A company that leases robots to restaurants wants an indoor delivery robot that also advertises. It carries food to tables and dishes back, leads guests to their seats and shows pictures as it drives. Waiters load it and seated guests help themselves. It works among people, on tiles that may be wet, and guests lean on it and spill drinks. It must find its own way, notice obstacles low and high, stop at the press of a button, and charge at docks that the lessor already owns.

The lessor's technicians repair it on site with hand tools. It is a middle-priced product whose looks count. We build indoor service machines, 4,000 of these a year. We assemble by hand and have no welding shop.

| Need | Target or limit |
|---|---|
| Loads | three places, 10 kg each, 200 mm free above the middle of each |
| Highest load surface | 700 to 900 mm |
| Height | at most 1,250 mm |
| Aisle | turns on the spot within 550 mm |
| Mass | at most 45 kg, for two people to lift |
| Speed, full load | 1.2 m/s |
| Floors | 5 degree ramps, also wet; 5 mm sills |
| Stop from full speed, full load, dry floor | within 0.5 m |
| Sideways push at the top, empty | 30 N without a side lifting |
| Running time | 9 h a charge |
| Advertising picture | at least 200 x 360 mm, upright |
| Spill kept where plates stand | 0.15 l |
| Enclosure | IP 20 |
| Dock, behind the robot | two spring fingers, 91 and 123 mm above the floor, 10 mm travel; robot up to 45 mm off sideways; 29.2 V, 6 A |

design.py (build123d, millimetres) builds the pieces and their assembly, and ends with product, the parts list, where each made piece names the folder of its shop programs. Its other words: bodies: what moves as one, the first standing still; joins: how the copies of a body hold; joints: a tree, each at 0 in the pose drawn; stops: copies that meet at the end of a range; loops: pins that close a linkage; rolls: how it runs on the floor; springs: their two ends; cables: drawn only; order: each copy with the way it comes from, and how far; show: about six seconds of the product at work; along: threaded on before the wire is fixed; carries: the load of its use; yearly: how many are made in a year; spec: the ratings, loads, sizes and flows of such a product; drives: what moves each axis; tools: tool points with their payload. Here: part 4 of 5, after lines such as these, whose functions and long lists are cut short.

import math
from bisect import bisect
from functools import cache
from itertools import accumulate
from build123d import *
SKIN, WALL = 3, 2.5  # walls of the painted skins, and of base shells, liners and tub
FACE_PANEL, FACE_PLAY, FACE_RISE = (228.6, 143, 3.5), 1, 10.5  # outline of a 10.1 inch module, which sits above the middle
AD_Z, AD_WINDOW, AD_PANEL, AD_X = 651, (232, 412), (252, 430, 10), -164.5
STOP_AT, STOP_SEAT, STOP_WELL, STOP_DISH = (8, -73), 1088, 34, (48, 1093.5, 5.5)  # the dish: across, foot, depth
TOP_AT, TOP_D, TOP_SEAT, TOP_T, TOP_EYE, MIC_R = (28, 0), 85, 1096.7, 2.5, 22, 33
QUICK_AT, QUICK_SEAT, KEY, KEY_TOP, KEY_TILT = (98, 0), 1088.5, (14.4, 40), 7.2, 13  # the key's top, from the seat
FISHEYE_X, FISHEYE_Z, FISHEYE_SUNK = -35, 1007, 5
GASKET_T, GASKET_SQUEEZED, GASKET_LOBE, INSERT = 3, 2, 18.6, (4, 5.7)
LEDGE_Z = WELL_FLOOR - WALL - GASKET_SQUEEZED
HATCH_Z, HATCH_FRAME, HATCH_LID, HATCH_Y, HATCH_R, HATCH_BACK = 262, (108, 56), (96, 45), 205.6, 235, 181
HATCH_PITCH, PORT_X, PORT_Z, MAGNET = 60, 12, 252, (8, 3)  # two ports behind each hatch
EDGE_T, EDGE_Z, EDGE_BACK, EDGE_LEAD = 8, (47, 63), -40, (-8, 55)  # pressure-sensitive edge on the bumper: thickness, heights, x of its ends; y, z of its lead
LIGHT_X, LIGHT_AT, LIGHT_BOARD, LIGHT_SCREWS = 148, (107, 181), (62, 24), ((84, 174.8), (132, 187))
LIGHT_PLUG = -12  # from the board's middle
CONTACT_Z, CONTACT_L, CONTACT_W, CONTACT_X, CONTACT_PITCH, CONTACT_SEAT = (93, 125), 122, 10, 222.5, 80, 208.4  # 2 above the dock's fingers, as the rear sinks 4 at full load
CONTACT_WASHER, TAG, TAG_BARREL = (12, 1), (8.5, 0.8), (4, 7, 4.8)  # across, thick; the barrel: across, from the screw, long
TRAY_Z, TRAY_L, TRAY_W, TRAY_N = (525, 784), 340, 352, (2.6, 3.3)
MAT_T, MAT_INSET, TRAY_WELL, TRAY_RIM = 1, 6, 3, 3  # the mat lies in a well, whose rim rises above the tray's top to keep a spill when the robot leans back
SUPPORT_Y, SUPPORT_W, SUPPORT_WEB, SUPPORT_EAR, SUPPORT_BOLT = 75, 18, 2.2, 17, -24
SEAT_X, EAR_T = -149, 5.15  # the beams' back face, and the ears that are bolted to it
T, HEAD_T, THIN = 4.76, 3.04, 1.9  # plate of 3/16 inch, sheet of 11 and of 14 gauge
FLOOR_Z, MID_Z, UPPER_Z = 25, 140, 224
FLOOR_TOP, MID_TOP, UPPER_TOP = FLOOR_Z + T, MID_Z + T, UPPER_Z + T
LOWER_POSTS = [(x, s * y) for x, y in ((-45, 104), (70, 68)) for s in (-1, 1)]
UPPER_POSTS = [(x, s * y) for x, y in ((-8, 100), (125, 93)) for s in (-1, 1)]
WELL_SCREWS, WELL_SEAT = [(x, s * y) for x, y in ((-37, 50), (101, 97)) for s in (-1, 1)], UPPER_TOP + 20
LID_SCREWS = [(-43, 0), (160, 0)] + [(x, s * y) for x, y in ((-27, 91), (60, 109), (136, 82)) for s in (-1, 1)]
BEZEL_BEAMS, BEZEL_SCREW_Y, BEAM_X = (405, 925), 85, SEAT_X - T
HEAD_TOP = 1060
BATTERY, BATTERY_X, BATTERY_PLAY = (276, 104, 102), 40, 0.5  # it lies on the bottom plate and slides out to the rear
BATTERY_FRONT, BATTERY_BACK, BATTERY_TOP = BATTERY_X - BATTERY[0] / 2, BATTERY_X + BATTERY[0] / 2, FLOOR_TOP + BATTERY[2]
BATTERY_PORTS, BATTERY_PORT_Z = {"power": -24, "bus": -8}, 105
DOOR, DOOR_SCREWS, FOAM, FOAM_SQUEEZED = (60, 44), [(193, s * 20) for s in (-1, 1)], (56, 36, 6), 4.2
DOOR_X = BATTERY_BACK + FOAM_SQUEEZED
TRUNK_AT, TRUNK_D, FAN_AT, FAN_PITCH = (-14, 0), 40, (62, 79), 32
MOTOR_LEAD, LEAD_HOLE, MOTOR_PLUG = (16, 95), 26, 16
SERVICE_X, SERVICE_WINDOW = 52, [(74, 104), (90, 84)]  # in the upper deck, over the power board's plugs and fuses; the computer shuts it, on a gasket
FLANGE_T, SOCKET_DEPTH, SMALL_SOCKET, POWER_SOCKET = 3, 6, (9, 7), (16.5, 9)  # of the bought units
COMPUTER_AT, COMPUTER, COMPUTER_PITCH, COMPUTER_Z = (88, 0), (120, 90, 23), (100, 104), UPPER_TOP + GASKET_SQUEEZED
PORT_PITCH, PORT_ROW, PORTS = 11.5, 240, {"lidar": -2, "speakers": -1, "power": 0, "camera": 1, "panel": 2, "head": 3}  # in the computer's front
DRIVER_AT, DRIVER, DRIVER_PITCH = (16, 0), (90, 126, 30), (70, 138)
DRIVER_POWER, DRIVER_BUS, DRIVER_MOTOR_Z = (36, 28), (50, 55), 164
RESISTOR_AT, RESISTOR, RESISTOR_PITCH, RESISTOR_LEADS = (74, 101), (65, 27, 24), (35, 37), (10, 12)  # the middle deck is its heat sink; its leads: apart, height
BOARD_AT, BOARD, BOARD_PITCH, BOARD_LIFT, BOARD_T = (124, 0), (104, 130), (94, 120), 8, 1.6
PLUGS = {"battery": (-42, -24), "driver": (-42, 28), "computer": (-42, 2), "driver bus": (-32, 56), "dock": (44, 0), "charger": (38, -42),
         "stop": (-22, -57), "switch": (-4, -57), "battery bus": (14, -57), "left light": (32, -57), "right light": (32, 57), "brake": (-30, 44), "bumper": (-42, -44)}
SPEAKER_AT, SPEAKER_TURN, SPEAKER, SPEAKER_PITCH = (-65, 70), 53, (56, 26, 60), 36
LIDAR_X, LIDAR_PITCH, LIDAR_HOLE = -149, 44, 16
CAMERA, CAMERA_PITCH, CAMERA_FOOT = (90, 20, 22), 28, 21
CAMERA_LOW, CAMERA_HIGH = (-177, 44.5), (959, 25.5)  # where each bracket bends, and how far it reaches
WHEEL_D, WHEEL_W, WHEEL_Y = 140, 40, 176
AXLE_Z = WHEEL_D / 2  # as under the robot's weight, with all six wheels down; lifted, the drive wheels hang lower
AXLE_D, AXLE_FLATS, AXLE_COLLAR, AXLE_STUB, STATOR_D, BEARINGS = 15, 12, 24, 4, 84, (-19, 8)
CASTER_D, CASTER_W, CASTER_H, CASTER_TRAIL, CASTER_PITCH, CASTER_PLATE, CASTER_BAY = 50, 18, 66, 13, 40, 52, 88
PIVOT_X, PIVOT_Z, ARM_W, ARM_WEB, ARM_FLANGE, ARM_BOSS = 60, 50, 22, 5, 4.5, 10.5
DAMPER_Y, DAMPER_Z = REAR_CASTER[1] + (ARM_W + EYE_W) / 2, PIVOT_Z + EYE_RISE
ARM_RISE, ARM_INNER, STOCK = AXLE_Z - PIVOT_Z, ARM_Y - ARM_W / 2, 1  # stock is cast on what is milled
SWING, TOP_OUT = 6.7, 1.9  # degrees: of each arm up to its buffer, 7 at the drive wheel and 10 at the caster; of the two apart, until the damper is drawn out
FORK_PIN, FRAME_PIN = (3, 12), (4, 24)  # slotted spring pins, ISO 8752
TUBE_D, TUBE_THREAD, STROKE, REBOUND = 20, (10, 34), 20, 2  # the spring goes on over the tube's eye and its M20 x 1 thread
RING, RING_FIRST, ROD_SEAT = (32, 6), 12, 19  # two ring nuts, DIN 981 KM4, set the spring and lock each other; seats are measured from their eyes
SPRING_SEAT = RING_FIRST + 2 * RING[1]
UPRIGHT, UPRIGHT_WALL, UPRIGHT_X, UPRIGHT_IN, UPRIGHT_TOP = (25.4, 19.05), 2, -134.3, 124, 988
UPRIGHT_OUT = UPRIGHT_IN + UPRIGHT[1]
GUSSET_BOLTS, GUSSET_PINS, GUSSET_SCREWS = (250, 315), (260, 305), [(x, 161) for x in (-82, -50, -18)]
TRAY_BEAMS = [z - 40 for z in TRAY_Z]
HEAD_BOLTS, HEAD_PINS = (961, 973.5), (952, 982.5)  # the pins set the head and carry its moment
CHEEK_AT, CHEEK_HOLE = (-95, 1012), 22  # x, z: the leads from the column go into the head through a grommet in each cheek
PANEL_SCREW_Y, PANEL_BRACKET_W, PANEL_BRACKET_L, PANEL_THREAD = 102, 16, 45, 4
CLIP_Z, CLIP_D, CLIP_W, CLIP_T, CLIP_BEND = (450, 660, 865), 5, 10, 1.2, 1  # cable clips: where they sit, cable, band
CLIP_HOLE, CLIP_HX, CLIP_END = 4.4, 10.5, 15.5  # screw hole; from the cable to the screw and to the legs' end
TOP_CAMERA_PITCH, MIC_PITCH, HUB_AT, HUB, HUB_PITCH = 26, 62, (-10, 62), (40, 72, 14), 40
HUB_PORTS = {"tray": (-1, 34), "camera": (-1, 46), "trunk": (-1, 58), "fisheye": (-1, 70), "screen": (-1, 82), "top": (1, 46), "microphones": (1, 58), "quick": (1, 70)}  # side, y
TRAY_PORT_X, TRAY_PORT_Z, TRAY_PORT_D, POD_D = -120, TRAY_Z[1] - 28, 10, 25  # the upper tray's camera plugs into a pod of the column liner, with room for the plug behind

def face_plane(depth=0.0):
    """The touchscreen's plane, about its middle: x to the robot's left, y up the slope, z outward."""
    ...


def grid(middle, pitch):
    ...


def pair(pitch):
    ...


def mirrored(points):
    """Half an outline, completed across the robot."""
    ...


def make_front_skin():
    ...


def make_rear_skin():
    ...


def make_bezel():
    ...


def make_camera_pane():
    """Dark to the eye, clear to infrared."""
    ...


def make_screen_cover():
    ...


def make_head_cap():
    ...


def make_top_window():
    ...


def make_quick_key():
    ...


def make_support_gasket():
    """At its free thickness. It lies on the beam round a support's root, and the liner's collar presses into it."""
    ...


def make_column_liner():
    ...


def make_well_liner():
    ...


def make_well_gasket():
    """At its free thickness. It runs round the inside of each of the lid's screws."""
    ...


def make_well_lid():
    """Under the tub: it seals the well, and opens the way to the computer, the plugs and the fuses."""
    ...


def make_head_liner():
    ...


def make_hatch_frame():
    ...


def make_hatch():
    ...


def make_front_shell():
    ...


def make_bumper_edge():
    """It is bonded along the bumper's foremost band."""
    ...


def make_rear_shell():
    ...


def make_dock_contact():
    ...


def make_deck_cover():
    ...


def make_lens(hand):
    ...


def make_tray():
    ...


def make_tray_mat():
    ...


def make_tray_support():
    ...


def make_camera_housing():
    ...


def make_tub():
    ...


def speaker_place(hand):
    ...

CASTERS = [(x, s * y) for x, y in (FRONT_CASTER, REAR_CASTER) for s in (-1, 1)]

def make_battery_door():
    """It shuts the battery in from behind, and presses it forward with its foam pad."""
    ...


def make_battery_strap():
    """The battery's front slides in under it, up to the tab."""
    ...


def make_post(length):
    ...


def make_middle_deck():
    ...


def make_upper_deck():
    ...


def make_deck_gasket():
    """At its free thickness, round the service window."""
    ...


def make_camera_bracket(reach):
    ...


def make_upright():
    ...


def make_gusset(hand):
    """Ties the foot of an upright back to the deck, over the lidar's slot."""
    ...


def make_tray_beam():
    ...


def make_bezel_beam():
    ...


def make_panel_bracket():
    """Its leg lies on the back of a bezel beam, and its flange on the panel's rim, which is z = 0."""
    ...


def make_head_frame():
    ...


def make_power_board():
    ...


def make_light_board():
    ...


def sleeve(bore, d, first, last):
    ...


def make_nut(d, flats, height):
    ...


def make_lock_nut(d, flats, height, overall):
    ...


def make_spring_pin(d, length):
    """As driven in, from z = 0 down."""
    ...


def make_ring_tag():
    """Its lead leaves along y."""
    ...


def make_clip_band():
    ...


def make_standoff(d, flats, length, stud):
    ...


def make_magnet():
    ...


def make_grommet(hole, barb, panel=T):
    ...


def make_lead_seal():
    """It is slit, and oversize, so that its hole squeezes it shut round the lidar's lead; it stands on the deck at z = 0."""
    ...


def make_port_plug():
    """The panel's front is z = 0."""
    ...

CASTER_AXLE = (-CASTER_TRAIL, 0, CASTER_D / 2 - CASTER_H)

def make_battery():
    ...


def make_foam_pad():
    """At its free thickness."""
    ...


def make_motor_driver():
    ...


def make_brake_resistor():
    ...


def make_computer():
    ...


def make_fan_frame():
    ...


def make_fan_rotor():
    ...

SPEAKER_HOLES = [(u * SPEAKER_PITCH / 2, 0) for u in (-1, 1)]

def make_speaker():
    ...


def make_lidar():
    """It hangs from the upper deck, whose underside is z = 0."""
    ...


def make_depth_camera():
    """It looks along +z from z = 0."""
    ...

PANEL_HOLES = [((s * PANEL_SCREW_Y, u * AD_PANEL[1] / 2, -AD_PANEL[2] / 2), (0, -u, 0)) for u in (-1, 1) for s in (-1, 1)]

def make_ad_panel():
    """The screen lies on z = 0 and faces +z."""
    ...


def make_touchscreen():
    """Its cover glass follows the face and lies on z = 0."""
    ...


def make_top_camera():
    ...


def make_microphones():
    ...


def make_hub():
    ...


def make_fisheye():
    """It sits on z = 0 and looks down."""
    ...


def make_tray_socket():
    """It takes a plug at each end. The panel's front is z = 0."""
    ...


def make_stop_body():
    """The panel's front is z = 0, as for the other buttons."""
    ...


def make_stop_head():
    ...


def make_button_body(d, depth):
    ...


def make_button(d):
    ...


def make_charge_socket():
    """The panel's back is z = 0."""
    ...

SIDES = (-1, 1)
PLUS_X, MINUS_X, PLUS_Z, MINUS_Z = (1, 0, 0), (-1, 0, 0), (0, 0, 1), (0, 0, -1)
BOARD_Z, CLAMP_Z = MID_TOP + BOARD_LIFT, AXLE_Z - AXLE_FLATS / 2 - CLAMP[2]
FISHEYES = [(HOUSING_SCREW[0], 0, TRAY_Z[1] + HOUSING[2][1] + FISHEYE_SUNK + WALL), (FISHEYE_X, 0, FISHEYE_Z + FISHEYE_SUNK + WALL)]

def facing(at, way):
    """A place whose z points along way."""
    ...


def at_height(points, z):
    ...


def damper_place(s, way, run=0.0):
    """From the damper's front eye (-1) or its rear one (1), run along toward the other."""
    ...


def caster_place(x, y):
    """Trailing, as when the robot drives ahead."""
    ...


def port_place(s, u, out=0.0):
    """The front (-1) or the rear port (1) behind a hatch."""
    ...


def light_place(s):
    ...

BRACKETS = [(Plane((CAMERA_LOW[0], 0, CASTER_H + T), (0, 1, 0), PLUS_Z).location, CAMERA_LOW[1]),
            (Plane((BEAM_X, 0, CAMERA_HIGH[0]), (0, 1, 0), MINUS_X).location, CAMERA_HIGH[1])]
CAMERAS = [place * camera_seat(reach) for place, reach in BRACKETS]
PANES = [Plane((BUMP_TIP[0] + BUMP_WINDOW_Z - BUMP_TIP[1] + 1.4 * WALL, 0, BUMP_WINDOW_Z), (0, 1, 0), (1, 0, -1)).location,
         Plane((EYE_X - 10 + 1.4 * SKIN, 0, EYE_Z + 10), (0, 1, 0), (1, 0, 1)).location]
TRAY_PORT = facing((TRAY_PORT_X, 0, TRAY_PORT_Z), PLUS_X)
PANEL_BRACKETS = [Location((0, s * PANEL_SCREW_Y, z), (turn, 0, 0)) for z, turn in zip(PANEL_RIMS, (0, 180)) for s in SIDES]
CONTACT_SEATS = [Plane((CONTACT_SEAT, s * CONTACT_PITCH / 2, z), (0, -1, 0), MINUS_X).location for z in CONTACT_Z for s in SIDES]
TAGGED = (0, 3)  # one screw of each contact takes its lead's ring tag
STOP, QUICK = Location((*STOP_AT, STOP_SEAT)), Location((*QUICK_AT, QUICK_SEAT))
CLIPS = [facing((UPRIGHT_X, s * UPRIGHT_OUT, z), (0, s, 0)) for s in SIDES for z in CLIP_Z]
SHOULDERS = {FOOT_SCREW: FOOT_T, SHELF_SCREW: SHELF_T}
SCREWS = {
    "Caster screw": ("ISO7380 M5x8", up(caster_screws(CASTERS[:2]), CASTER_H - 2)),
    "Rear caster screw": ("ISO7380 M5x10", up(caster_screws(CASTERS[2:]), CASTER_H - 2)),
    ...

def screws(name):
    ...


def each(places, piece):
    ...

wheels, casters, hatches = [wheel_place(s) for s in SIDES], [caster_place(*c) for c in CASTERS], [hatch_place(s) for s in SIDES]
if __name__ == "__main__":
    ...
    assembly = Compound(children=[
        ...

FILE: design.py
        Location((BATTERY_X, 0, FLOOR_TOP)) * make_battery(),  # Battery-1
        Location() * make_battery_door(),  # Battery door-1
        facing((DOOR_X, 0, FLOOR_TOP + 8 + FOAM[1] / 2), PLUS_X) * make_foam_pad(),  # Foam pad-1
        Location() * make_battery_strap(),  # Battery strap-1
        *each(at_height(LOWER_POSTS, FLOOR_TOP), make_post(MID_Z - FLOOR_TOP)),  # Lower post
        Location() * make_middle_deck(),  # Middle deck-1
        *each(at_height(UPPER_POSTS, MID_TOP), make_post(UPPER_Z - MID_TOP)),  # Upper post
        *each(map(speaker_place, SIDES), make_speaker()),  # Speaker
        Location((*DRIVER_AT, MID_TOP)) * make_motor_driver(),  # Motor driver-1
        Location((*RESISTOR_AT, MID_TOP)) * make_brake_resistor(),  # Brake resistor-1
        *each(at_height(grid(BOARD_AT, BOARD_PITCH), MID_TOP), make_standoff(3, 5.5, BOARD_LIFT, 6)),  # Board standoff
        Location((*BOARD_AT, BOARD_Z)) * make_power_board(),  # Power board-1
        BRACKETS[0][0] * make_camera_bracket(CAMERA_LOW[1]),  # Low camera bracket-1
        BRACKETS[1][0] * make_camera_bracket(CAMERA_HIGH[1]),  # High camera bracket-1
        *each(CAMERAS, make_depth_camera()),  # Depth camera
        *each(PANES, make_camera_pane()),  # Camera pane
        Location() * make_front_shell(),  # Front shell-1
        Location() * make_bumper_edge(),  # Bumper edge-1
        Location() * make_rear_shell(),  # Rear shell-1
        *each([Location((0, 0, z)) for z in CONTACT_Z], make_dock_contact()),  # Dock contact
        *each(CONTACT_SEATS, sleeve(4.3, CONTACT_WASHER[0], 0, CONTACT_WASHER[1])),  # Contact washer
        *each([CONTACT_SEATS[k] * Location((0, 0, CONTACT_WASHER[1])) for k in TAGGED], make_ring_tag()),  # Ring tag
        Location() * make_deck_cover(),  # Deck cover-1
        Location() * make_lens(-1),  # Left lens-1
        Location() * make_lens(1),  # Right lens-1
        *each(map(light_place, SIDES), make_light_board()),  # Light board
        Location() * make_upper_deck(),  # Upper deck-1
        Location((LIDAR_X, 0, UPPER_Z)) * make_lidar(),  # Lidar-1
        Location((*TRUNK_AT, UPPER_Z)) * make_grommet(TRUNK_D + 4, 2),  # Grommet-1
        *each(at_height(mirrored([MOTOR_LEAD]), MID_Z), make_grommet(LEAD_HOLE, 0.8)),  # Lead grommet
        Location((LIDAR_X, 0, UPPER_TOP)) * make_lead_seal(),  # Lidar seal-1
        Location((SERVICE_X, 0, UPPER_TOP)) * make_deck_gasket(),  # Deck gasket-1
        Location((*COMPUTER_AT, COMPUTER_Z)) * make_computer(),  # Computer-1
        Location((*FAN_AT, UPPER_TOP)) * make_fan_frame(),  # Fan frame-1
        Location((*FAN_AT, UPPER_TOP)) * make_fan_rotor(),  # Fan rotor-1
        *each(at_height(WELL_SCREWS, UPPER_TOP), make_standoff(4, 7, WELL_SEAT - UPPER_TOP, 8)),  # Well standoff
        *each(at_height([(UPRIGHT_X, s * (UPRIGHT_IN + UPRIGHT_OUT) / 2) for s in SIDES], 0), make_upright()),  # Upright
        Location() * make_gusset(-1),  # Left gusset-1
        Location() * make_gusset(1),  # Right gusset-1
        *each([Location((0, 0, z)) for z in TRAY_BEAMS], make_tray_beam()),  # Tray beam
        *each([Location((0, 0, z), (turn, 0, 0)) for z, turn in zip(BEZEL_BEAMS, (180, 0))], make_bezel_beam()),  # Bezel beam
        Location() * make_head_frame(),  # Head frame-1
        *each([facing((CHEEK_AT[0], s * (UPRIGHT_IN - HEAD_T), CHEEK_AT[1]), (0, s, 0)) for s in SIDES], make_grommet(CHEEK_HOLE, 0.8, HEAD_T)),  # Head grommet
        *each([facing((UPRIGHT_X, s * (UPRIGHT_IN - HEAD_T), z), (0, -s, 0)) for s in SIDES for z in HEAD_BOLTS], make_lock_nut(5, 8, 4.7, 6.2)),  # Head nut
        *each([facing((UPRIGHT_X, s * (UPRIGHT_OUT + T), z), (0, s, 0)) for s in SIDES for z in GUSSET_PINS], make_spring_pin(*FRAME_PIN)),  # Gusset pin
        *each([facing((UPRIGHT_X, s * UPRIGHT_OUT, z), (0, s, 0)) for s in SIDES for z in HEAD_PINS], make_spring_pin(*FRAME_PIN)),  # Head pin
        *each([place * Location((CLIP_HX, 0, 0), (0, 0, 180)) for place in CLIPS], make_clip_band()),  # Cable clip
        Location((*TOP_AT, HEAD_TOP)) * make_top_camera(),  # Top camera-1
        Location((*TOP_AT, HEAD_TOP)) * make_microphones(),  # Microphone ring-1
        Location((*HUB_AT, HEAD_TOP)) * make_hub(),  # Head hub-1
        *each(PANEL_BRACKETS, make_panel_bracket()),  # Panel bracket
        facing((AD_X, 0, AD_Z), MINUS_X) * make_ad_panel(),  # Advertising panel-1
        Location() * make_front_skin(),  # Front skin-1
        Location() * make_rear_skin(),  # Rear skin-1
        Location() * make_bezel(),  # Bezel-1
        Location() * make_screen_cover(),  # Screen cover-1
        face_plane().location * make_touchscreen(),  # Touchscreen-1
        Location() * make_head_cap(),  # Head cap-1
        Location((*TOP_AT, TOP_SEAT)) * make_top_window(),  # Top window-1
        STOP * make_stop_body(),  # Stop body-1
        STOP * make_stop_head(),  # Stop button-1
        STOP * sleeve(16, 20, -WALL - 4, -WALL),  # Stop nut-1
        QUICK * make_button_body(12, 18),  # Quick button body-1
        QUICK * make_button(12),  # Quick button-1
        QUICK * make_quick_key(),  # Quick key-1
        QUICK * Location((0, 0, -WALL - 3)) * make_nut(12, 14, 3),  # Quick button nut-1
        *each(hatches, make_hatch_frame()),  # Hatch frame
        *each(hatches, make_hatch()),  # Hatch
        *each([h * Location((u * HATCH_PITCH / 2, 0, HATCH_BACK + WALL + 2.2)) for h in hatches for u in SIDES], make_magnet()),  # Hatch magnet
        port_place(-1, -1, WALL) * make_port_plug(),  # Port plug-1
        port_place(-1, 1, WALL) * make_button_body(16, 26),  # Main switch body-1
        port_place(-1, 1, WALL) * make_button(16),  # Main switch button-1
        port_place(-1, 1, -3) * make_nut(16, 18, 3),  # Main switch nut-1
        port_place(1, -1) * make_charge_socket(),  # Charge socket-1
        port_place(1, -1, WALL) * make_nut(16, 18, 2),  # Charge socket nut-1
        port_place(1, 1, WALL) * make_button_body(16, 30),  # Free-wheel switch body-1
        port_place(1, 1, WALL) * make_button(16),  # Free-wheel switch button-1
        port_place(1, 1, -3) * make_nut(16, 18, 3),  # Free-wheel switch nut-1
        Location() * make_well_liner(),  # Well liner-1
        *each(at_height(LID_SCREWS, LEDGE_Z), sleeve(3, INSERT[0], -INSERT[1], 0)),  # Lid insert
        Location((0, 0, LEDGE_Z)) * make_well_gasket(),  # Well gasket-1
        Location() * make_well_lid(),  # Well lid-1
        *each([facing((SEAT_X, s * SUPPORT_Y, z), PLUS_X) for z in TRAY_Z for s in SIDES], make_support_gasket()),  # Support gasket
        Location() * make_column_liner(),  # Column liner-1
        TRAY_PORT * make_tray_socket(),  # Tray socket-1
        TRAY_PORT * Location((0, 0, -2 * WALL)) * make_nut(TRAY_PORT_D, 13, WALL),  # Tray socket nut-1
        Location() * make_head_liner(),  # Head liner-1
        *each(map(Location, FISHEYES), make_fisheye()),  # Fisheye camera
        *each(map(Location, FISHEYES), sleeve(12, 16.5, -WALL - 3, -WALL)),  # Fisheye ring
        *each([Location((0, s * SUPPORT_Y, z)) for z in TRAY_Z for s in SIDES], make_tray_support()),  # Tray support
        *each([Location((0, 0, z)) for z in TRAY_Z], make_tray()),  # Tray
        *each([Location((0, 0, z - TRAY_WELL)) for z in TRAY_Z], make_tray_mat()),  # Tray mat
        Location((0, 0, TRAY_Z[1])) * make_camera_housing(),  # Camera housing-1
        Location() * make_tub(),  # Tub-1
        *screws("Caster screw"),  # Caster screw
        *screws("Rear caster screw"),  # Rear caster screw
        *screws("Clamp screw"),  # Clamp screw
        *screws("Bridge screw"),  # Bridge screw
        *screws("Fork screw"),  # Fork screw
        *screws("Strap screw"),  # Strap screw
        *screws("Door screw"),  # Door screw
        *screws("Foot screw"),  # Foot screw
        *screws("Shelf screw"),  # Shelf screw
        *screws("Clip screw"),  # Clip screw
        *screws("Post screw"),  # Post screw
        *screws("Speaker screw"),  # Speaker screw
        *screws("Case screw"),  # Case screw
        *screws("Computer screw"),  # Computer screw
        *screws("Board screw"),  # Board screw
        *screws("Bracket screw"),  # Bracket screw
        *screws("Camera screw"),  # Camera screw
        *screws("Contact screw"),  # Contact screw
        *screws("Shell screw"),  # Shell screw
        *screws("Light screw"),  # Light screw
        *screws("Deck screw"),  # Deck screw
        *screws("Lidar screw"),  # Lidar screw
        *screws("Fan screw"),  # Fan screw
        *screws("Skin screw"),  # Skin screw
        *screws("Gusset screw"),  # Gusset screw
        *screws("Gusset bolt"),  # Gusset bolt
        *screws("Beam bolt"),  # Beam bolt
        *screws("Head bolt"),  # Head bolt
        *screws("Head screw"),  # Head screw
        *screws("Panel screw"),  # Panel screw
        *screws("Panel bracket screw"),  # Panel bracket screw
        *screws("Bezel screw"),  # Bezel screw
        *screws("Cap screw"),  # Cap screw
        *screws("Hatch screw"),  # Hatch screw
        *screws("Well screw"),  # Well screw
        *screws("Lid screw"),  # Lid screw
        *screws("Belly screw"),  # Belly screw
        *screws("Land screw"),  # Land screw
        *screws("Liner screw"),  # Liner screw
        *screws("Support bolt"),  # Support bolt
        *screws("Tray screw"),  # Tray screw
        *screws("Housing screw"),  # Housing screw
    ])


# ======== The product ========
def made(material, finish, folder=None):
    return {"material": material, "finish": finish, **({"folder": folder} if folder else {})}


def bought(name, material, finish, grams, *threads):
    return {"bought": name, "material": material, "finish": finish, "grams": grams, **({"threads": list(threads)} if threads else {})}


def thread(d, pitch, first, last, male=False, at=(0, 0)):
    return {"male": male, "d": d, "pitch": pitch, "from": [*at, first], "to": [*at, last]}


def tapped(points, d, depth):
    return [thread(d, {3: 0.5, 4: 0.7}[d], 0, depth, at=p) for p in points]


YELLOW, ORANGE, GREY, DARK, BLACK = "#ffe312 paint", "#f9ae12 plastic", "#6e7072 plastic", "#3c3c3e plastic", "black plastic"
STEEL, ZINC, ALLOY = "mild steel S235", "zinc steel", "aluminium A380"
MOTOR = "hub motor wheel 5.5 inch, brushless 24 V 150 W, direct drive, 6002 bearings, Hall sensors and 4096-count encoder, axle 15 with flats, round plug 16"
CASTER = "swivel castor, top plate 52 x 52, 50 x 18 polyurethane, 30 kg"
DAMPER, RUBBER_BUFFER = "sealed oil damper for any position, eyes 15, tube threaded M20 x 1, spring seat on the rod, 112 between eyes when drawn out, stroke 22", "rubber buffer 15 x 15, stud M4 x 6"
STOP_BUTTON, QUICK_BUTTON = "emergency stop switch for a 16 mm hole, fluted head 30, twist release, 2 NC, 3 A", "momentary push switch for a 12 mm hole, 2 A"
MAIN_SWITCH, SOCKET = "latching push switch for a 16 mm hole, 3 A", "keyed charging socket for a 16 mm hole, 3 pins, 7 A"
TRAY_SOCKET, FREE_WHEEL = "keyed panel coupler for a 10 mm hole, 4 poles, a plug at each end, with nut", "high-current latching push switch for a 16 mm hole, 20 A at 24 V DC"
FAN, FISHEYE = "axial fan 40 x 40 x 10, 12 V, 11 m3/h", "fisheye camera module, USB 5 V 1 W, M12 lens with lock ring"

PIECES = {
    **{name: made("PC-ABS", YELLOW) for name in ("Front skin", "Rear skin", "Head cap", "Hatch frame", "Hatch")},
    **{name: made("PC-ABS", GREY) for name in ("Front shell", "Rear shell")},
    **{name: made("ABS", DARK) for name in ("Column liner", "Well liner", "Well lid", "Head liner")},
    **{name: made("PC", "white plastic") for name in ("Left lens", "Right lens")},
    **{name: made(STEEL, ZINC) for name in ("Bottom plate", "Caster bridge", "Axle clamp", "Battery strap", "Battery door", "Middle deck", "Upper deck", "Left gusset", "Right gusset",
                                            "Tray beam", "Bezel beam", "Head frame", "Panel bracket", "Low camera bracket", "High camera bracket")},
    **{name: made("free-cutting steel 11SMnPb30", ZINC) for name in ("Lower post", "Upper post", "Pivot pin")},
    **{name: made("aluminium 6063-T6", "aluminium") for name in ("Upright", "Pivot fork")},
    **{name: made("FR4", "green") for name in ("Power board", "Light board")},
    "Bezel": made("PC-ABS", BLACK), "Screen cover": made("PC", "clear"), "Top window": made("PC", BLACK), "Deck cover": made("PC-ABS", ORANGE),
    "Camera housing": made("ABS", BLACK), "Tray": made("PA6-GF30", "#55575a plastic"), "Tray mat": made("silicone", "#55575a rubber"), "Tub": made("PP", DARK),
    "Tray support": made(ALLOY, "dark grey paint"), "Swing arm": made(ALLOY, "aluminium"), "Caster arm": made(ALLOY, "aluminium"), "Dock contact": made("brass CW617N", "nickel"),
    "Spring": made("spring steel", "blackened steel"), "Camera pane": made("PC", BLACK), "Quick key": made("ABS", DARK),
    **{name: made("foam", "black foam") for name in ("Well gasket", "Deck gasket", "Support gasket")},
    "Motor axle": bought(MOTOR, "steel", "steel", 110), "Motor stator": bought(MOTOR, "electrical steel", "steel", 340),
    "Motor winding": bought(MOTOR, "copper", "copper", 250), "Motor encoder": bought(MOTOR, "FR4", "green", 12),
    "Motor bearing inner ring": bought(MOTOR, "steel", "steel", 9), "Motor bearing outer ring": bought(MOTOR, "steel", "steel", 21),
    "Motor magnets": bought(MOTOR, "NdFeB", "nickel", 110), "Motor rim": bought(MOTOR, "aluminium with a steel yoke", "dark grey paint", 520),
    "Motor cover": bought(MOTOR, "aluminium", "dark grey paint", 90), "Tyre": bought(MOTOR, "rubber", "#3a3a3c rubber", 290),
    "Caster plate": bought(CASTER, ZINC, ZINC, 65), "Caster fork": bought(CASTER, ZINC, "blackened steel", 74), "Caster wheel": bought(CASTER, "polyurethane", DARK, 36),
    "Damper tube": bought(DAMPER, "steel", "black paint", 80, thread(TUBE_D, 1, *TUBE_THREAD, True)), "Damper rod": bought(DAMPER, "steel", "chrome", 55),
    "Spring nut": bought("slotted ring nut M20 x 1, 32 x 6, DIN 981 KM4", "steel", ZINC, 21, thread(TUBE_D, 1, 0, RING[1])),
    "Buffer stud": bought(RUBBER_BUFFER, ZINC, ZINC, 2.7, thread(4, 0.7, 0, -6, True)), "Buffer": bought(RUBBER_BUFFER, "rubber", "black rubber", 2.8),
    "Arm bush": bought("flanged plain bush 10 x 12 x 10, flange 18, plastic", "filled pa6 with solid lubricant", "dark grey plastic", 0.71),
    "Damper screw": bought("shoulder screw 8 x 10, M6, ISO 7379, 12.9", "alloy steel 12.9", "blackened steel", 11.1, thread(6, 1, -2.6, -11, True)),
    "Cable clip": bought("nylon P-clip 5 mm, 10 wide, M4, black", "pa6", BLACK, 0.6),
    "Foam pad": bought("self-adhesive EPDM foam pad 56 x 36 x 6", "foam", "black foam", 1.7),
    "Head nut": {"bought": "ISO7040 M5"}, "Pin clip": {"bought": "DIN6799 8"}, "Hatch magnet": {"bought": "MAGNET 8x3"},
    "Lid insert": {"bought": "INSERT M3x5.7"},
    "Fork pin": bought("slotted spring pin ISO 8752 3 x 12, heavy duty, 6.32 kN", "spring steel", "oiled spring steel", 0.39),
    **{name: bought("slotted spring pin ISO 8752 4 x 24, heavy duty, 11.24 kN", "spring steel", "oiled spring steel", 1.41) for name in ("Gusset pin", "Head pin")},
    "Contact washer": bought("large washer M4, 12 x 1, brass, ISO 7093", "brass", "brass", 0.83),
    "Ring tag": bought("crimp ring terminal M4, bare, 1.5-2.5 mm2", "copper, tinned", "tin", 0.74),
    "Tray socket": bought(TRAY_SOCKET, "brass", "nickel", 4, thread(10, 0.75, 0, -8, True)), "Tray socket nut": bought(TRAY_SOCKET, "brass", "nickel", 1.4, thread(10, 0.75, 0, WALL)),
    "Board standoff": bought("male-female hexagon standoff M3 x 8 + 6, 5.5 across flats, brass", "brass", "brass", 1.8, thread(3, 0.5, 0, -6, True), thread(3, 0.5, 8, 2)),
    "Well standoff": bought("male-female hexagon standoff M4 x 20 + 8, 7 across flats, brass", "brass", "brass", 7.2, thread(4, 0.7, 0, -8, True), thread(4, 0.7, 20, 12)),
    "Grommet": bought("rubber grommet for a 44 mm hole, 44 x 36, 4.8 mm panel", "rubber", "black rubber", 5),
    "Lead grommet": bought("rubber grommet for a 26 mm hole, 26 x 18, 4.8 mm panel", "rubber", "black rubber", 3),
    "Head grommet": bought("rubber grommet for a 22 mm hole, 22 x 14, 3 mm panel", "rubber", "black rubber", 2),
    "Lidar seal": bought("slit rubber sealing plug for a 16 mm hole, for one 3 mm cable", "rubber", "black rubber", 1.8),
    "Port plug": bought("hole plug 16 mm, flat head 20, panel 0.8 to 3.2", "pa66", BLACK, 0.95),
    "Battery": bought("lithium-ion NMC battery pack 25.2 V 30 Ah, 7 x 6 cells 21700 in a steel case, with protection board (BMS), thermistor and charge gauge on CAN", "cells in a case", "black paint", 5000),
    "Bumper edge": bought("pressure-sensitive rubber safety edge 16 x 8, 630 long, with end resistor 8.2 kohm and a 2.5 mm lead from its back", "rubber", "black rubber", 70),
    "Motor driver": bought("dual brushless servo driver 24 V, 15 A peak a channel, CAN, enable input and its own logic supply, in a finned case", "aluminium", "black paint", 420),
    "Brake resistor": bought("aluminium-housed brake resistor 0.68 ohm 100 W, with a self-resetting thermal cut-out at 100 C and two leads", "aluminium", "aluminium", 120),
    "Computer": bought("ARM computer 12 V 15 W with Wi-Fi, Bluetooth, 4G, inertial sensor, LVDS output and audio amplifier, in a finned case", "aluminium", "aluminium", 330),
    "Fan frame": bought(FAN, "pbt, glass-filled", BLACK, 9.9), "Fan rotor": bought(FAN, "pbt, glass-filled", "dark grey plastic", 6.8),
    "Speaker": bought("boxed speaker 4 ohm 5 W", "ABS", BLACK, 75, *tapped(SPEAKER_HOLES, 4, 8)),
    "Lidar": bought("lidar scanner 12 V 2.5 W", "PC", BLACK, 190, *tapped(grid((0, 0), (LIDAR_PITCH,) * 2), 4, -8)),
    "Depth camera": bought("depth camera, USB 5 V 2 W", "aluminium", "black paint", 70,
                           *({"male": False, "d": 3, "pitch": 0.5, "from": [x, -CAMERA[1] / 2, -CAMERA[2] / 2], "to": [x, 6 - CAMERA[1] / 2, -CAMERA[2] / 2]} for _, x in pair(CAMERA_PITCH))),
    "Advertising panel": bought("LCD module 18.5 inch, 430 x 252 x 10, LVDS, LED driver built in, four M3 side holes in its rim, 12 V 14 W", "glass and steel", "#f0c060 plastic", 1450,
                                *({"male": False, "d": 3, "pitch": 0.5, "from": list(at), "to": list(Vector(at) + Vector(way) * PANEL_THREAD)} for at, way in PANEL_HOLES)),
    "Touchscreen": bought("touch display 10.1 inch with cover glass, 5 V 4 W", "glass", BLACK, 480),
    "Top camera": bought("infrared positioning camera, USB 5 V 1.5 W", "aluminium", "black paint", 40, *tapped(pair(TOP_CAMERA_PITCH), 3, 6)),
    "Microphone ring": bought("six-microphone ring on posts, USB 5 V 0.5 W", "FR4", "green", 25, *tapped(pair(MIC_PITCH), 3, 6)),
    "Head hub": bought("USB and display hub 12 V 2 W", "aluminium", "aluminium", 45, *tapped(pair(HUB_PITCH), 3, 6)),
    "Fisheye camera": bought(FISHEYE, "PC", BLACK, 12, thread(12, 0.5, 0, -6, True)), "Fisheye ring": bought(FISHEYE, "aluminium", "black paint", 1, thread(12, 0.5, -WALL, -WALL - 3)),
    "Stop body": bought(STOP_BUTTON, "pa6", BLACK, 10, thread(16, 1, -0.5, -9.5, True)), "Stop button": bought(STOP_BUTTON, "pa6", "red plastic", 6),
    "Stop nut": bought(STOP_BUTTON, "pa6", "grey plastic", 1.5, thread(16, 1, -WALL, -WALL - 4)),
    "Quick button body": bought(QUICK_BUTTON, "stainless steel 304", "stainless steel", 5, thread(12, 0.75, 0, -12, True)),
    "Quick button": bought(QUICK_BUTTON, "stainless steel 304", "stainless steel", 0.8), "Quick button nut": bought(QUICK_BUTTON, "brass", "nickel", 1.1, thread(12, 0.75, 0, 3)),
    "Main switch body": bought(MAIN_SWITCH, "stainless steel 304", "stainless steel", 13.7, thread(16, 1, 0, -16, True)),
    "Main switch button": bought(MAIN_SWITCH, "stainless steel 304", "stainless steel", 2.3), "Main switch nut": bought(MAIN_SWITCH, "brass", "nickel", 2.4, thread(16, 1, 0, 3)),
    "Free-wheel switch body": bought(FREE_WHEEL, "stainless steel 304", "stainless steel", 16, thread(16, 1, 0, -16, True)),
    "Free-wheel switch button": bought(FREE_WHEEL, "stainless steel 304", "stainless steel", 2.3), "Free-wheel switch nut": bought(FREE_WHEEL, "brass", "nickel", 2.4, thread(16, 1, 0, 3)),
    "Charge socket": bought(SOCKET, "zinc alloy", "nickel", 12, thread(16, 1, 0, 11.5, True)), "Charge socket nut": bought(SOCKET, "brass", "nickel", 1.4, thread(16, 1, 0, 2)),
    **{name: bought(standard, "steel, class 8.8", ZINC, 1.9, thread(4, 0.7, -SHOULDERS[standard], -SHOULDERS[standard] - 5, True)) if standard in SHOULDERS else {"bought": standard}
       for name, (standard, _) in SCREWS.items()},
}
for name, piece in PIECES.items():
    if "bought" not in piece:
        piece["folder"] = name.lower().replace(" ", "_")


def copies(name, first=1, last=None):
    return [f"{name}-{k}" for k in range(first, (last or len(SCREWS[name][1])) + 1)]


def numbered(k, *names):
    return [f"{name}-{k}" for name in names]


def motor_fixed(k):
    return numbered(k, "Motor axle", "Motor stator", "Motor winding", "Motor encoder") + copies("Motor bearing inner ring", 2 * k - 1, 2 * k)


def motor_turning(k):
    return numbered(k, "Motor rim", "Motor magnets", "Motor cover", "Tyre") + copies("Motor bearing outer ring", 2 * k - 1, 2 * k)


def joint(name, kind, on, moves, at, axis, **more):
    return {"name": name, "type": kind, "on": on, "moves": moves, "at": list(at), "axis": list(axis), **more}


HANDS = list(zip((1, 2), SIDES, ("left", "right")))
CORNERS = [f"{end} {hand} caster" for end in ("front", "rear") for hand in ("left", "right")]
BODIES, JOINTS, STOPS, LOOPS, SPRINGS = {"frame": ["Bottom plate-1"]}, [], [], [], []
for k, s, hand in HANDS:
    arm, rocker, tube, rod, wheel = (f"{hand} {part}" for part in ("arm", "caster arm", "damper tube", "damper rod", "wheel"))
    pivot, eye = (PIVOT_X, s * DAMPER_Y, PIVOT_Z), lambda way, run=0: list(damper_place(s, way, run).position)
    BODIES[arm] = numbered(k, "Swing arm", "Axle clamp", "Damper screw") + copies("Arm bush", 2 * k - 1, 2 * k) + copies("Clamp screw", 2 * k - 1, 2 * k) + motor_fixed(k)
    BODIES[rocker] = [f"Caster arm-{k}", *numbered(k + 2, "Caster plate", "Damper screw"), *copies("Arm bush", 2 * k + 3, 2 * k + 4), *copies("Rear caster screw", 4 * k - 3, 4 * k)]
    BODIES.update({wheel: motor_turning(k), tube: numbered(k, "Damper tube") + copies("Spring nut", 2 * k - 1, 2 * k), rod: numbered(k, "Damper rod")})
    # The floor sets the rocker, and the load closes the two arms against their spring
    JOINTS += [joint(f"{hand} rocker", "hinge", "frame", rocker, pivot, (0, 1, 0), range=[-SWING, SWING], holds_by="load"),
               joint(f"{hand} suspension", "hinge", rocker, arm, pivot, (0, 1, 0), range=[-TOP_OUT, SWING], holds_by="load"),
               joint(wheel, "hinge", arm, wheel, (0, s * WHEEL_Y, AXLE_Z), (0, -1, 0)),
               joint(f"{hand} damper swing", "hinge", arm, tube, eye(-1), (0, 1, 0)),
               joint(f"{hand} damper stroke", "slide", tube, rod, eye(1), PLUS_X, range=[-STROKE, REBOUND])]
    STOPS += [{"joint": f"{hand} rocker", "at": -SWING, "between": [f"Caster arm-{k}", f"Buffer-{k + 2}"]},
              {"joint": f"{hand} rocker", "at": SWING, "between": numbered(k, "Swing arm", "Buffer")},
              {"joint": f"{hand} suspension", "at": -TOP_OUT, "between": numbered(k, "Damper tube", "Damper rod")},
              {"joint": f"{hand} suspension", "at": SWING, "between": numbered(k, "Swing arm", "Buffer")}]
    LOOPS.append({"between": [rod, rocker], "at": eye(1), "axis": [0, 1, 0]})
    SPRINGS.append({"copy": f"Spring-{k}", "from": [tube, eye(-1, SPRING_SEAT)], "to": [rod, eye(1, ROD_SEAT)]})
for k, (name, c, carrier) in enumerate(zip(CORNERS, CASTERS, ("frame", "frame", "left caster arm", "right caster arm")), 1):
    BODIES.update({f"{name} fork": [f"Caster fork-{k}"], f"{name} wheel": [f"Caster wheel-{k}"]})
    JOINTS += [joint(f"{name} swivel", "hinge", carrier, f"{name} fork", (*c, CASTER_H), PLUS_Z),
               joint(f"{name} roll", "hinge", f"{name} fork", f"{name} wheel", (caster_place(*c) * Location(CASTER_AXLE)).position, (0, -1, 0))]
BODIES.update({"stop button": ["Stop button-1"], "quick button": ["Quick button-1", "Quick key-1"], "main switch": ["Main switch button-1"],
               "free-wheel switch": ["Free-wheel switch button-1"], "fan": ["Fan rotor-1"]})
JOINTS += [joint("stop", "slide", "frame", "stop button", STOP.position, MINUS_Z, range=[0, 4]),
           joint("quick", "slide", "frame", "quick button", QUICK.position, MINUS_Z, range=[0, 1.5]),
           joint("power", "slide", "frame", "main switch", port_place(-1, 1).position, (0, 1, 0), range=[0, 2.5]),
           joint("free-wheel", "slide", "frame", "free-wheel switch", port_place(1, 1).position, (0, -1, 0), range=[0, 2.5]),
           joint("fan", "hinge", "frame", "fan", (*FAN_AT, UPPER_TOP), PLUS_Z)]

# The arm bushes are sold oversize for their H7 bores and are drawn as pressed in
# The hatch magnets hold on the steel heads of the hatch screws
JOINS = [["Foam pad-1", "Battery door-1", "glue"], ["Tub-1", "Well lid-1", "rests"], ["Well gasket-1", "Well liner-1", "glue"], ["Quick key-1", "Quick button-1", "glue"],
         ["Camera pane-1", "Front shell-1", "glue"], ["Bumper edge-1", "Front shell-1", "glue"], ["Camera pane-2", "Bezel-1", "glue"], *([insert, "Well liner-1", "press"] for insert in copies("Lid insert", 1, len(LID_SCREWS))),
         *([f"{pin}-{2 * k - n}", piece, "press"] for k, _, hand in HANDS for n in (0, 1)
           for pin, pieces in (("Fork pin", (f"Pivot fork-{k}", "Bottom plate-1")), ("Gusset pin", (f"Upright-{k}", f"{hand.title()} gusset-1")), ("Head pin", (f"Upright-{k}", "Head frame-1")))
           for piece in pieces),
         ["Screen cover-1", "Bezel-1", "glue"], ["Touchscreen-1", "Bezel-1", "glue"], ["Top window-1", "Head cap-1", "glue"],
         ["Left lens-1", "Deck cover-1", "glue"], ["Right lens-1", "Deck cover-1", "glue"], ["Grommet-1", "Upper deck-1", "snap"], ["Tub-1", "Well liner-1", "rests"],
         *([f"Tray mat-{k}", f"Tray-{k}", "rests"] for k in (1, 2)), *([f"Pin clip-{k}", f"Pivot pin-{k}", "snap"] for k in (1, 2)),
         *([f"Lead grommet-{k}", "Middle deck-1", "snap"] for k in (1, 2)), *([f"Head grommet-{k}", "Head frame-1", "snap"] for k in (1, 2)),
         ["Port plug-1", "Hatch frame-1", "snap"], ["Lidar seal-1", "Upper deck-1", "press"], ["Deck gasket-1", "Upper deck-1", "glue"],
         *([f"Support gasket-{k}", f"Tray beam-{(k + 1) // 2}", "glue"] for k in range(1, 5)),
         *([bush, f"{arm}-{k}", "press"] for arm, first in (("Swing arm", 0), ("Caster arm", 4)) for k in (1, 2) for bush in copies("Arm bush", first + 2 * k - 1, first + 2 * k)),
         *([f"Hatch magnet-{k}", f"Hatch-{(k + 1) // 2}", "glue"] for k in range(1, 5)), *([f"Hatch magnet-{k}", f"Hatch screw-{k}", "magnet"] for k in range(1, 5))]


# ---- Cables ----
def lead(d, colour, *corners, start="frame"):
    """A cable along straight runs between corners, bent round each of them."""
    points = [Vector(c) for c in corners]
    ways = [(b - a).normalized() for a, b in zip(points, points[1:])]
    through = [(points[0], ways[0])]
    for p, a, b in zip(points[1:], ways, ways[1:]):
        run = 3.6 * d * math.tan(math.radians(a.get_angle(b)) / 2)
        through += [(p - a * run, a), (p + b * run, b)]
    through.append((points[-1], ways[-1]))
    return {"d": d, "finish": f"{colour} rubber", "through": [[start if k == 0 else "frame", [round(v, 2) for v in p], [round(v, 3) for v in way]] for k, (p, way) in enumerate(through)]}


def twin(d, *corners):
    """Two cores side by side, out and back."""
    points, aside = [Vector(c) for c in corners], Vector(1, 1, 1) * 0.37 * d
    first, last = ((a - b).normalized() for a, b in (points[:2], points[-2:]))
    shifts = [aside - first * aside.dot(first), *[aside] * (len(points) - 2), aside - last * aside.dot(last)]
    return [lead(d, colour, *(p + shift * s for p, shift in zip(points, shifts))) for s, colour in zip(SIDES, ("black", "red"))]


def plug(name, z, dy=0):
    """Two corners: the plug on the power board, and the point above it at z."""
    x, y = BOARD_AT[0] + PLUGS[name][0], BOARD_AT[1] + PLUGS[name][1] + dy
    return (x, y, BOARD_Z + BOARD_T), (x, y, z)


def port(name, x, dy=0):
    """Two corners: from x straight into a socket in the computer's front."""
    y = PORTS[name] * PORT_PITCH + dy
    return (x, y, PORT_ROW), (COMPUTER_AT[0] - COMPUTER[0] / 2 + SOCKET_DEPTH, y, PORT_ROW)


def risen(name, dx, z, dy=0):
    """Three corners: up from z through the trunk's grommet, dx behind its middle, and into the computer."""
    corner, end = port(name, TRUNK_AT[0] + dx, dy)
    return (*corner[:2], z), corner, end


def trunk(dx, y, first, last):
    return (TRUNK_AT[0] + dx, y, first), (TRUNK_AT[0] + dx, y, last)


def hub_port(name, x):
    way, y = HUB_PORTS[name]
    return (x, y, HEAD_TOP + 8), (HUB_AT[0] + way * (HUB[0] / 2 - SOCKET_DEPTH), y, HEAD_TOP + 8)


def from_battery(name, x, z, dy=0):
    """Three corners: out of a socket in the battery's back to x, and up to z."""
    y = BATTERY_PORTS[name] + dy
    return (BATTERY_BACK - SOCKET_DEPTH, y, BATTERY_PORT_Z), (x, y, BATTERY_PORT_Z), (x, y, z)


def stop_core(u, v, colour):
    """One of the stop cable's four cores, from the end of its sheath to a tab."""
    first, x, y = Vector(STOP_SHEATH) + Vector(0, v, u), STOP_AT[0] + 4 * u, STOP_AT[1] + 4 * v
    return lead(1.6, colour, first, first + Vector(6, 0, 0), (x, y, first.Z), (x, y, STOP_SEAT - 34))


def brake_loop():
    """From the power board through the free-wheel switch and the resistor, and back."""
    on_board = lambda dx, z: [Vector(p) + Vector(dx, 0, 0) for p in plug("brake", z)]
    at_switch = lambda dx: ((PORT_X + dx, 120, PORT_Z), (PORT_X + dx, HATCH_BACK + WALL - 35, PORT_Z))
    x, (apart, rise) = RESISTOR_AT[0] - RESISTOR[0] / 2, RESISTOR_LEADS
    at_resistor = lambda u, z: [(x + dx, RESISTOR_AT[1] + u * apart / 2, h) for dx, h in ((-12, z), (-12, MID_TOP + rise), (3, MID_TOP + rise))]
    return [lead(2.8, "red", *on_board(2.5, 205), *trunk(-1, -2, 205, 250), *at_switch(-3.2)),
            lead(2.8, "red", *at_switch(3.2)[::-1], *trunk(4, 2, 250, 184), *at_resistor(1, 184)),
            lead(2.8, "black", *at_resistor(-1, 181)[::-1], *on_board(-2.5, 181)[::-1])]


def column_run(s, z):
    """From the deck up the column, through the clips on an upright, and through the grommet in the head frame's cheek."""
    (x, y), (hole_x, hole_z) = (UPRIGHT_X + CLIP_HX, s * (UPRIGHT_OUT + CLIP_T + CLIP_D / 2)), CHEEK_AT
    return (-110, s * 130, z), (-110, s * 130, 335), (-112, y, 375), (x, y, 435), (x, y, 882), (-112, y, 925), (hole_x, y, 975), (hole_x, y, hole_z), (hole_x, s * 100, hole_z)


def local(place, *points):
    return [(place * Location(p)).position for p in points]


DRIVER_TOP = MID_TOP + DRIVER[2] - SOCKET_DEPTH
STOP_SHEATH = (STOP_AT[0] - 28, STOP_AT[1], 1040)
TAG_X, TAG_END = CONTACT_SEAT - CONTACT_WASHER[1] - TAG_BARREL[0] / 2, sum(TAG_BARREL[1:])
# Rails: battery 25.2 V, 30 A fuse on the power board; behind a 5 A fuse the main switch and its relay, which feeds the converter and the other relays' coils.
#   The battery's gauge tells its charge and temperature by CAN.
#   Drive rail 25.2 V, 2 x 15 A peak: run relay -> drive relay -> motor driver -> each hub motor (three phases, Hall sensors and encoder in one lead through its axle).
#     The drive relay closes first and fills the driver through a resistor that bridges the run relay; the controller watches the rail and so finds a welded contact.
#     The driver takes its orders by CAN from the chassis controller on the power board; its bus lead also brings 12 V for its logic, and its enable line.
#     Fallen back, the drive relay lays the brake resistor across the driver, so the motors brake without any supply. The loop runs through the resistor's
#     thermal cut-out and the free-wheel switch beside the charging socket, which opens it for pushing the robot by hand. Pushed with it shut, the resistor takes 50 W at 1 m/s.
#   12 V, 5 A converter: computer, and from it lidar, fan, advertising panel and head hub; light boards by a transistor of the controller.
#   5 V, USB from computer and hub: depth, fisheye and top cameras, microphones, touchscreen, quick button. The computer's amplifier feeds the speakers.
#   Charging 29.2 V, 6 A, 10 A fuse: the socket and the dock contacts, each behind blocking diodes. The charger's plug grounds the socket's third pin, which bars the drive relay.
# The stop button's first contact tells the controller. Its second feeds both relays' coils and the enable line: they drop at once, and the driver shorts the phases.
# The power board watches the bumper's edge through its end resistor, and cuts the same feed when the edge is pressed or its lead is broken.
CABLES = [
    *(lead(4.2, colour, *from_battery("power", 196, 192, s * 3.6), *plug("battery", 192, s * 3.6)[::-1]) for s, colour in zip(SIDES, ("red", "black"))),
    lead(3, "yellow", *from_battery("bus", 190, 186), *plug("battery bus", 186)[::-1]),
    *twin(4.2, *plug("driver", 196), (*DRIVER_POWER, 196), (*DRIVER_POWER, DRIVER_TOP)),
    lead(3.5, "yellow", *plug("driver bus", 188), (*DRIVER_BUS, 188), (*DRIVER_BUS, DRIVER_TOP)),
    *(lead(5, "black", (0, s * (ARM_INNER - AXLE_STUB), AXLE_Z), (0, s * 66, AXLE_Z),  # a loop for the arm's swing
           *((MOTOR_LEAD[0], s * y, z) for y, z in ((MOTOR_LEAD[1], 122), (MOTOR_LEAD[1], DRIVER_MOTOR_Z), (DRIVER[1] / 2 - SOCKET_DEPTH, DRIVER_MOTOR_Z))),
           start=f"{hand} arm") for _, s, hand in HANDS),
    *(lead(2.4, colour, *plug("dock", 178, -s * 2.5), *((x, s * CONTACT_PITCH / 2, h) for x, h in ((196, 178), (196, z + TAG_END + 17), (TAG_X, z + TAG_END + 4), (TAG_X, z + TAG_END - 3))))
      for s, z, colour in zip(SIDES, CONTACT_Z, ("black", "red"))),
    *(core for _, s, hand in HANDS for core in twin(1.8, *plug(f"{hand} light", 162.5),
                                                    *((x, s * (LIGHT_AT[0] + LIGHT_PLUG), z) for x, z in ((162, 162.5), (162, LIGHT_AT[1]), (LIGHT_X, LIGHT_AT[1]))))),
    lead(4.5, "red", *plug("charger", 211), *trunk(-4, 12, 211, 247),
         *((x, y, PORT_Z) for x, y in ((-1, 120), (-1, 150), (-PORT_X, 163), (-PORT_X, HATCH_BACK - 12)))),
    *twin(1.8, *plug("switch", 199), *trunk(-3, -13, 199, 246), (PORT_X, -120, PORT_Z), (PORT_X, 31 - HATCH_BACK - WALL, PORT_Z)), *brake_loop(),
    lead(5, "grey", *plug("stop", 206), *trunk(-11, -4, 206, 246), *column_run(-1, 246), (-50, STOP_AT[1], STOP_SHEATH[2]), STOP_SHEATH),
    stop_core(-1, -1, "red"), stop_core(-1, 1, "red"), stop_core(1, -1, "blue"), stop_core(1, 1, "black"),
    lead(5, "black", *plug("computer", 200), *risen("power", 12, 200)),
    lead(3.5, "black", *local(CAMERAS[0], (30, 0, -CAMERA[2]), (30, 0, -CAMERA[2] - 22)), (-135, -10, 120), (-100, -14, 154), (-72, -18, 172), (-45, 8, 204), *risen("camera", 6, 204)),
    *(core for s in SIDES for core in twin(1.6, *local(speaker_place(s), (0, -SPEAKER[1] / 2, 51), (0, -SPEAKER[1] / 2 - 12, 51)), *risen("speakers", 6, MID_TOP + 51, 2 * s))),
    lead(3, "black", (LIDAR_X, 0, UPPER_Z), (LIDAR_X, 0, PORT_ROW + 3), *port("lidar", -100)),
    lead(2.5, "black", (-232.5, *EDGE_LEAD), (-112, *EDGE_LEAD), (-110, -28, 100), (-110, -28, 148), (-60, -30, 177.5), *plug("bumper", 177.5)[::-1]),
    lead(4, "black", (AD_X + 5, 50, AD_Z - AD_PANEL[1] / 2), (AD_X + 5, 50, PORT_ROW), *port("panel", -50)),
    lead(5, "black", *port("head", 0)[::-1], *column_run(1, PORT_ROW), (-66, 58, 1022), *hub_port("trunk", -66)),
    *twin(1.2, (FAN_AT[0] + 8, FAN_AT[1] - 20, UPPER_TOP + 8), (FAN_AT[0] + 8, COMPUTER[1] / 2 - SOCKET_DEPTH, UPPER_TOP + 8)),
    lead(3.5, "black", *local(CAMERAS[1], (-34, 0, -CAMERA[2]), (-34, 0, -CAMERA[2] - 14)), (-110, 44, 1000), (-62, 46, 1028), *hub_port("camera", -62)),
    lead(3, "black", *local(face_plane().location, (-70, 55, -FACE_PANEL[2]), (-70, 55, -22)), *hub_port("screen", -60)),
    lead(2.5, "black", (FISHEYE_X - 10, 0, FISHEYES[1][2] + 5), (-56, 0, FISHEYES[1][2] + 5), (-56, 70, 1040), *hub_port("fisheye", -56)),
    lead(2.5, "black", (FISHEYES[0][0] - 10, 0, FISHEYES[0][2] + 8), (-72, 0, FISHEYES[0][2] + 8), (-80, 0, TRAY_Z[1] - 15), (-87, 0, TRAY_Z[1] - 15),
         *local(TRAY_PORT, (0, 0, 15), (0, 0, -4))),
    lead(2.5, "black", *local(TRAY_PORT, (0, 0, -6)), (-151, 0, TRAY_PORT_Z), (-151, 0, 865), (-140, 10, 900), (-70, 34, 1010), *hub_port("tray", -70)),
    lead(2.5, "black", (TOP_AT[0] + 12, 8, HEAD_TOP + 8), (52, 8, HEAD_TOP + 8), *hub_port("top", 52)),
    *twin(1.4, (TOP_AT[0], MIC_R + 4, TOP_SEAT - WALL - 2.7), (TOP_AT[0], 52, TOP_SEAT - WALL - 2.7), *hub_port("microphones", TOP_AT[0])),
    *twin(1.4, (QUICK_AT[0] - 2, 0, QUICK_SEAT - 21), (QUICK_AT[0] - 14, 8, QUICK_SEAT - 21), (70, 62, 1065), *hub_port("quick", 45)),
]


# ---- Order of assembly ----
def put(names, way=None, travel=30):
    return {"put": [names] if isinstance(names, str) else names, **({"from": list(way), "travel": travel} if way else {})}


def drive(name, first=1, last=None):
    """Screws that go in the same way."""
    way = Plane(SCREWS[name][1][first - 1]).z_dir
    return put(copies(name, first, last), [round(v, 4) for v in way], 30)


def lower(names, rise):
    """In from behind, then up or down to its place."""
    return {"put": [names] if isinstance(names, str) else names, "path": [[0, 0, rise], [380, 0, 0]]}


def built(name, way, travel, *steps):
    """Put together aside, and brought in as one."""
    return [{"group": name, "steps": list(steps)}, put(f"@{name}", way, travel)]


def caster(k):
    return put(numbered(k, "Caster plate", "Caster fork", "Caster wheel"), MINUS_Z)


def bushed(arm, first):
    return put(arm), put(f"Arm bush-{first}", (0, -1, 0)), put(f"Arm bush-{first + 1}", (0, 1, 0))


def drive_steps(k, s, hand):
    """One side's running gear is built on its fork. The damper stays sealed: spring and nuts go on over the tube's eye."""
    strut = put(numbered(k, "Damper tube", "Damper rod")), put(f"Spring-{k}", MINUS_X, 105), *(put(nut, MINUS_X) for nut in copies("Spring nut", 2 * k - 1, 2 * k))
    return built(f"{hand} drive", PLUS_Z, 150, put(f"Pivot fork-{k}"), *built(f"{hand} swing arm", PLUS_Z, 40, *bushed(f"Swing arm-{k}", 2 * k - 1)),
                 *built(f"{hand} caster arm", PLUS_Z, 40, *bushed(f"Caster arm-{k}", 2 * k + 3), caster(k + 2), drive("Rear caster screw", 4 * k - 3, 4 * k)),
                 put(f"Pivot pin-{k}", (0, s, 0), 75), put(f"Pin clip-{k}", PLUS_Z),
                 *built(f"{hand} strut", PLUS_Z, 40, *strut), put(f"Damper screw-{k}", (0, -s, 0)), put(f"Damper screw-{k + 2}", (0, s, 0)),
                 put(motor_fixed(k) + motor_turning(k), MINUS_Z, 50), put(f"Axle clamp-{k}", MINUS_Z), drive("Clamp screw", 2 * k - 1, 2 * k))


def camera_steps(k, bracket, way):
    onto = [round(v, 4) for v in Plane(CAMERAS[k - 1]).y_dir]
    return [*built(f"camera {k}", way, 40, put(bracket), put(f"Depth camera-{k}", onto), drive("Camera screw", 2 * k - 1, 2 * k)), drive("Bracket screw", 2 * k - 1, 2 * k)]


def hatch_steps(k, s, *port_steps):
    out = (0, s, 0)
    return [*built(f"hatch frame {k}", out, 70, put(f"Hatch frame-{k}"), *port_steps), drive("Hatch screw", 2 * k - 1, 2 * k),
            *built(f"hatch {k}", out, 30, put(f"Hatch-{k}"), put(copies("Hatch magnet", 2 * k - 1, 2 * k), (0, -s, 0)))]


def switch_steps(name, s):
    return put([f"{name} body-1", f"{name} button-1"], (0, s, 0), 60), put(f"{name} nut-1", (0, -s, 0), 40)


def tray_steps(k, tray):
    return [put(copies("Tray support", 2 * k - 1, 2 * k), PLUS_X, 360), drive("Support bolt", 4 * k - 3, 4 * k),
            lower(tray, 8), drive("Tray screw", 4 * k - 3, 4 * k), lower(f"Tray mat-{k}", 8)]


ORDER = [
    put("Bottom plate-1"), *(step for hand in HANDS for step in drive_steps(*hand)), put(copies("Fork pin", 1, 4), MINUS_Z), drive("Fork screw"),
    *built("caster bridge", PLUS_Z, 80, put("Caster bridge-1"), caster(1), caster(2), drive("Caster screw")), drive("Bridge screw"), *camera_steps(1, "Low camera bracket-1", PLUS_Z),
    put("Battery strap-1", PLUS_Z, 160), drive("Strap screw"), put(copies("Lower post", 1, 4), PLUS_Z, 160), drive("Post screw", 1, 4),
    *built("middle deck", PLUS_Z, 180, put("Middle deck-1"), put(copies("Upper post", 1, 4), PLUS_Z), drive("Post screw", 9, 12), put(copies("Speaker", 1, 2), PLUS_Z), drive("Speaker screw"),
           put(copies("Lead grommet", 1, 2), PLUS_Z, 12), *(put(numbered(k, "Buffer stud", "Buffer"), MINUS_Z) for k in range(1, 5))),
    drive("Post screw", 5, 8), put(["Motor driver-1", "Brake resistor-1"], PLUS_Z, 90), drive("Case screw"),
    put(copies("Board standoff", 1, 4), PLUS_Z), put("Power board-1", PLUS_Z, 90), drive("Board screw"),
    put("Battery-1", PLUS_X, 320), *built("battery door", PLUS_X, 30, put("Battery door-1"), put("Foam pad-1", MINUS_X)), drive("Door screw"),
    *built("upper deck", PLUS_Z, 90, put("Deck cover-1"), put(["Left lens-1", "Right lens-1"], MINUS_X, 15), put(copies("Light board", 1, 2), MINUS_X), drive("Light screw"),
           put("Upper deck-1", PLUS_Z), drive("Deck screw"), put("Lidar-1", MINUS_X, 100), drive("Lidar screw"), put(["Grommet-1", "Lidar seal-1", "Deck gasket-1"], PLUS_Z, 12)),
    drive("Post screw", 13, 16), put("Rear skin-1", PLUS_Z, 100), drive("Skin screw", 3, 4), drive("Foot screw"), drive("Shelf screw", 1, 2),
    *built("column", PLUS_Z, 130, put("Upright-1"), put("Left gusset-1", (0, -1, 0)), put(copies("Gusset pin", 1, 2), (0, -1, 0)), drive("Gusset bolt", 1, 2),
           put(copies("Tray beam", 1, 2) + copies("Bezel beam", 1, 2), (0, 1, 0)),
           drive("Beam bolt", 1, 8), put("Upright-2", (0, 1, 0)), drive("Beam bolt", 9, 16), put("Right gusset-1", (0, 1, 0)), put(copies("Gusset pin", 3, 4), (0, 1, 0)), drive("Gusset bolt", 3, 4),
           put("Head frame-1", PLUS_Z, 50), put(copies("Head pin", 1, 2), (0, -1, 0)), put(copies("Head pin", 3, 4), (0, 1, 0)), drive("Head bolt", 1, 2), drive("Head bolt", 3, 4),
           *(step for k, s, _ in HANDS for step in (put(copies("Head nut", 2 * k - 1, 2 * k), (0, -s, 0)), put(copies("Cable clip", 3 * k - 2, 3 * k), (0, s, 0)),
                                                  drive("Clip screw", 3 * k - 2, 3 * k), put(f"Head grommet-{k}", (0, s, 0), 12))),
           put(copies("Support gasket", 1, 4) + copies("Panel bracket", 1, 4), PLUS_X), drive("Panel bracket screw"),
           put("Advertising panel-1", MINUS_X, 90), drive("Panel screw", 1, 2), drive("Panel screw", 3, 4),
           put(["Top camera-1", "Head hub-1"], PLUS_Z), put("Microphone ring-1", PLUS_Z, 45), drive("Head screw")),
    drive("Gusset screw"), *camera_steps(2, "High camera bracket-1", MINUS_X),
    put("Front skin-1", MINUS_X, 320), drive("Skin screw", 1, 2), drive("Shelf screw", 3, 4),
    *built("cap", PLUS_Z, 120, put("Head cap-1"), put("Top window-1", PLUS_Z), put(["Stop body-1", "Stop button-1"], PLUS_Z, 60), put("Stop nut-1", MINUS_Z, 40),
           put(["Quick button body-1", "Quick button-1"], PLUS_Z), put("Quick button nut-1", MINUS_Z), put("Quick key-1", PLUS_Z)), drive("Cap screw"),
    *built("bezel", MINUS_X, 170, put("Bezel-1"), put("Screen cover-1", MINUS_X, 50), put("Touchscreen-1", MINUS_X, 40), put("Camera pane-2", PLUS_X)), drive("Bezel screw"),
    *hatch_steps(1, -1, put("Port plug-1", (0, -1, 0)), *switch_steps("Main switch", -1)),
    *hatch_steps(2, 1, put("Charge socket-1", (0, -1, 0)), put("Charge socket nut-1", (0, 1, 0)), *switch_steps("Free-wheel switch", 1)),
    {"group": "well liner", "steps": [put("Well liner-1"), put(copies("Lid insert", 1, len(LID_SCREWS)), PLUS_Z), put("Well gasket-1", PLUS_Z)]},
    lower(copies("Well standoff", 1, 4), 130), lower("@well liner", 80), lower(copies("Well screw"), 130),
    {"group": "head liner", "steps": [put("Head liner-1"), put("Fisheye camera-2", PLUS_Z), put("Fisheye ring-2", MINUS_Z)]},
    lower("@head liner", -40), lower(copies("Belly screw"), -60),
    *built("column liner", PLUS_X, 380, put("Column liner-1"), put("Tray socket-1", PLUS_X), put("Tray socket nut-1", MINUS_X)), drive("Land screw"), drive("Liner screw"),
    *tray_steps(1, "Tray-1"),
    {"group": "camera housing", "steps": [put("Camera housing-1"), put("Fisheye camera-1", PLUS_Z), put("Fisheye ring-1", MINUS_Z)]},
    {"group": "upper tray", "steps": [put("Tray-2"), put("@camera housing", MINUS_Z), drive("Housing screw")]}, *tray_steps(2, "@upper tray"),
    {"group": "rear shell", "steps": [put("Rear shell-1"), put(copies("Dock contact", 1, 2), PLUS_X), put(copies("Contact washer", 1, 4), MINUS_X),
                                      put(copies("Ring tag", 1, 2), MINUS_X), drive("Contact screw")]}, lower("@rear shell", -6),
    *built("front shell", MINUS_X, 230, put("Front shell-1"), put("Bumper edge-1", MINUS_X, 240), put("Camera pane-1", PLUS_X)), drive("Shell screw"),
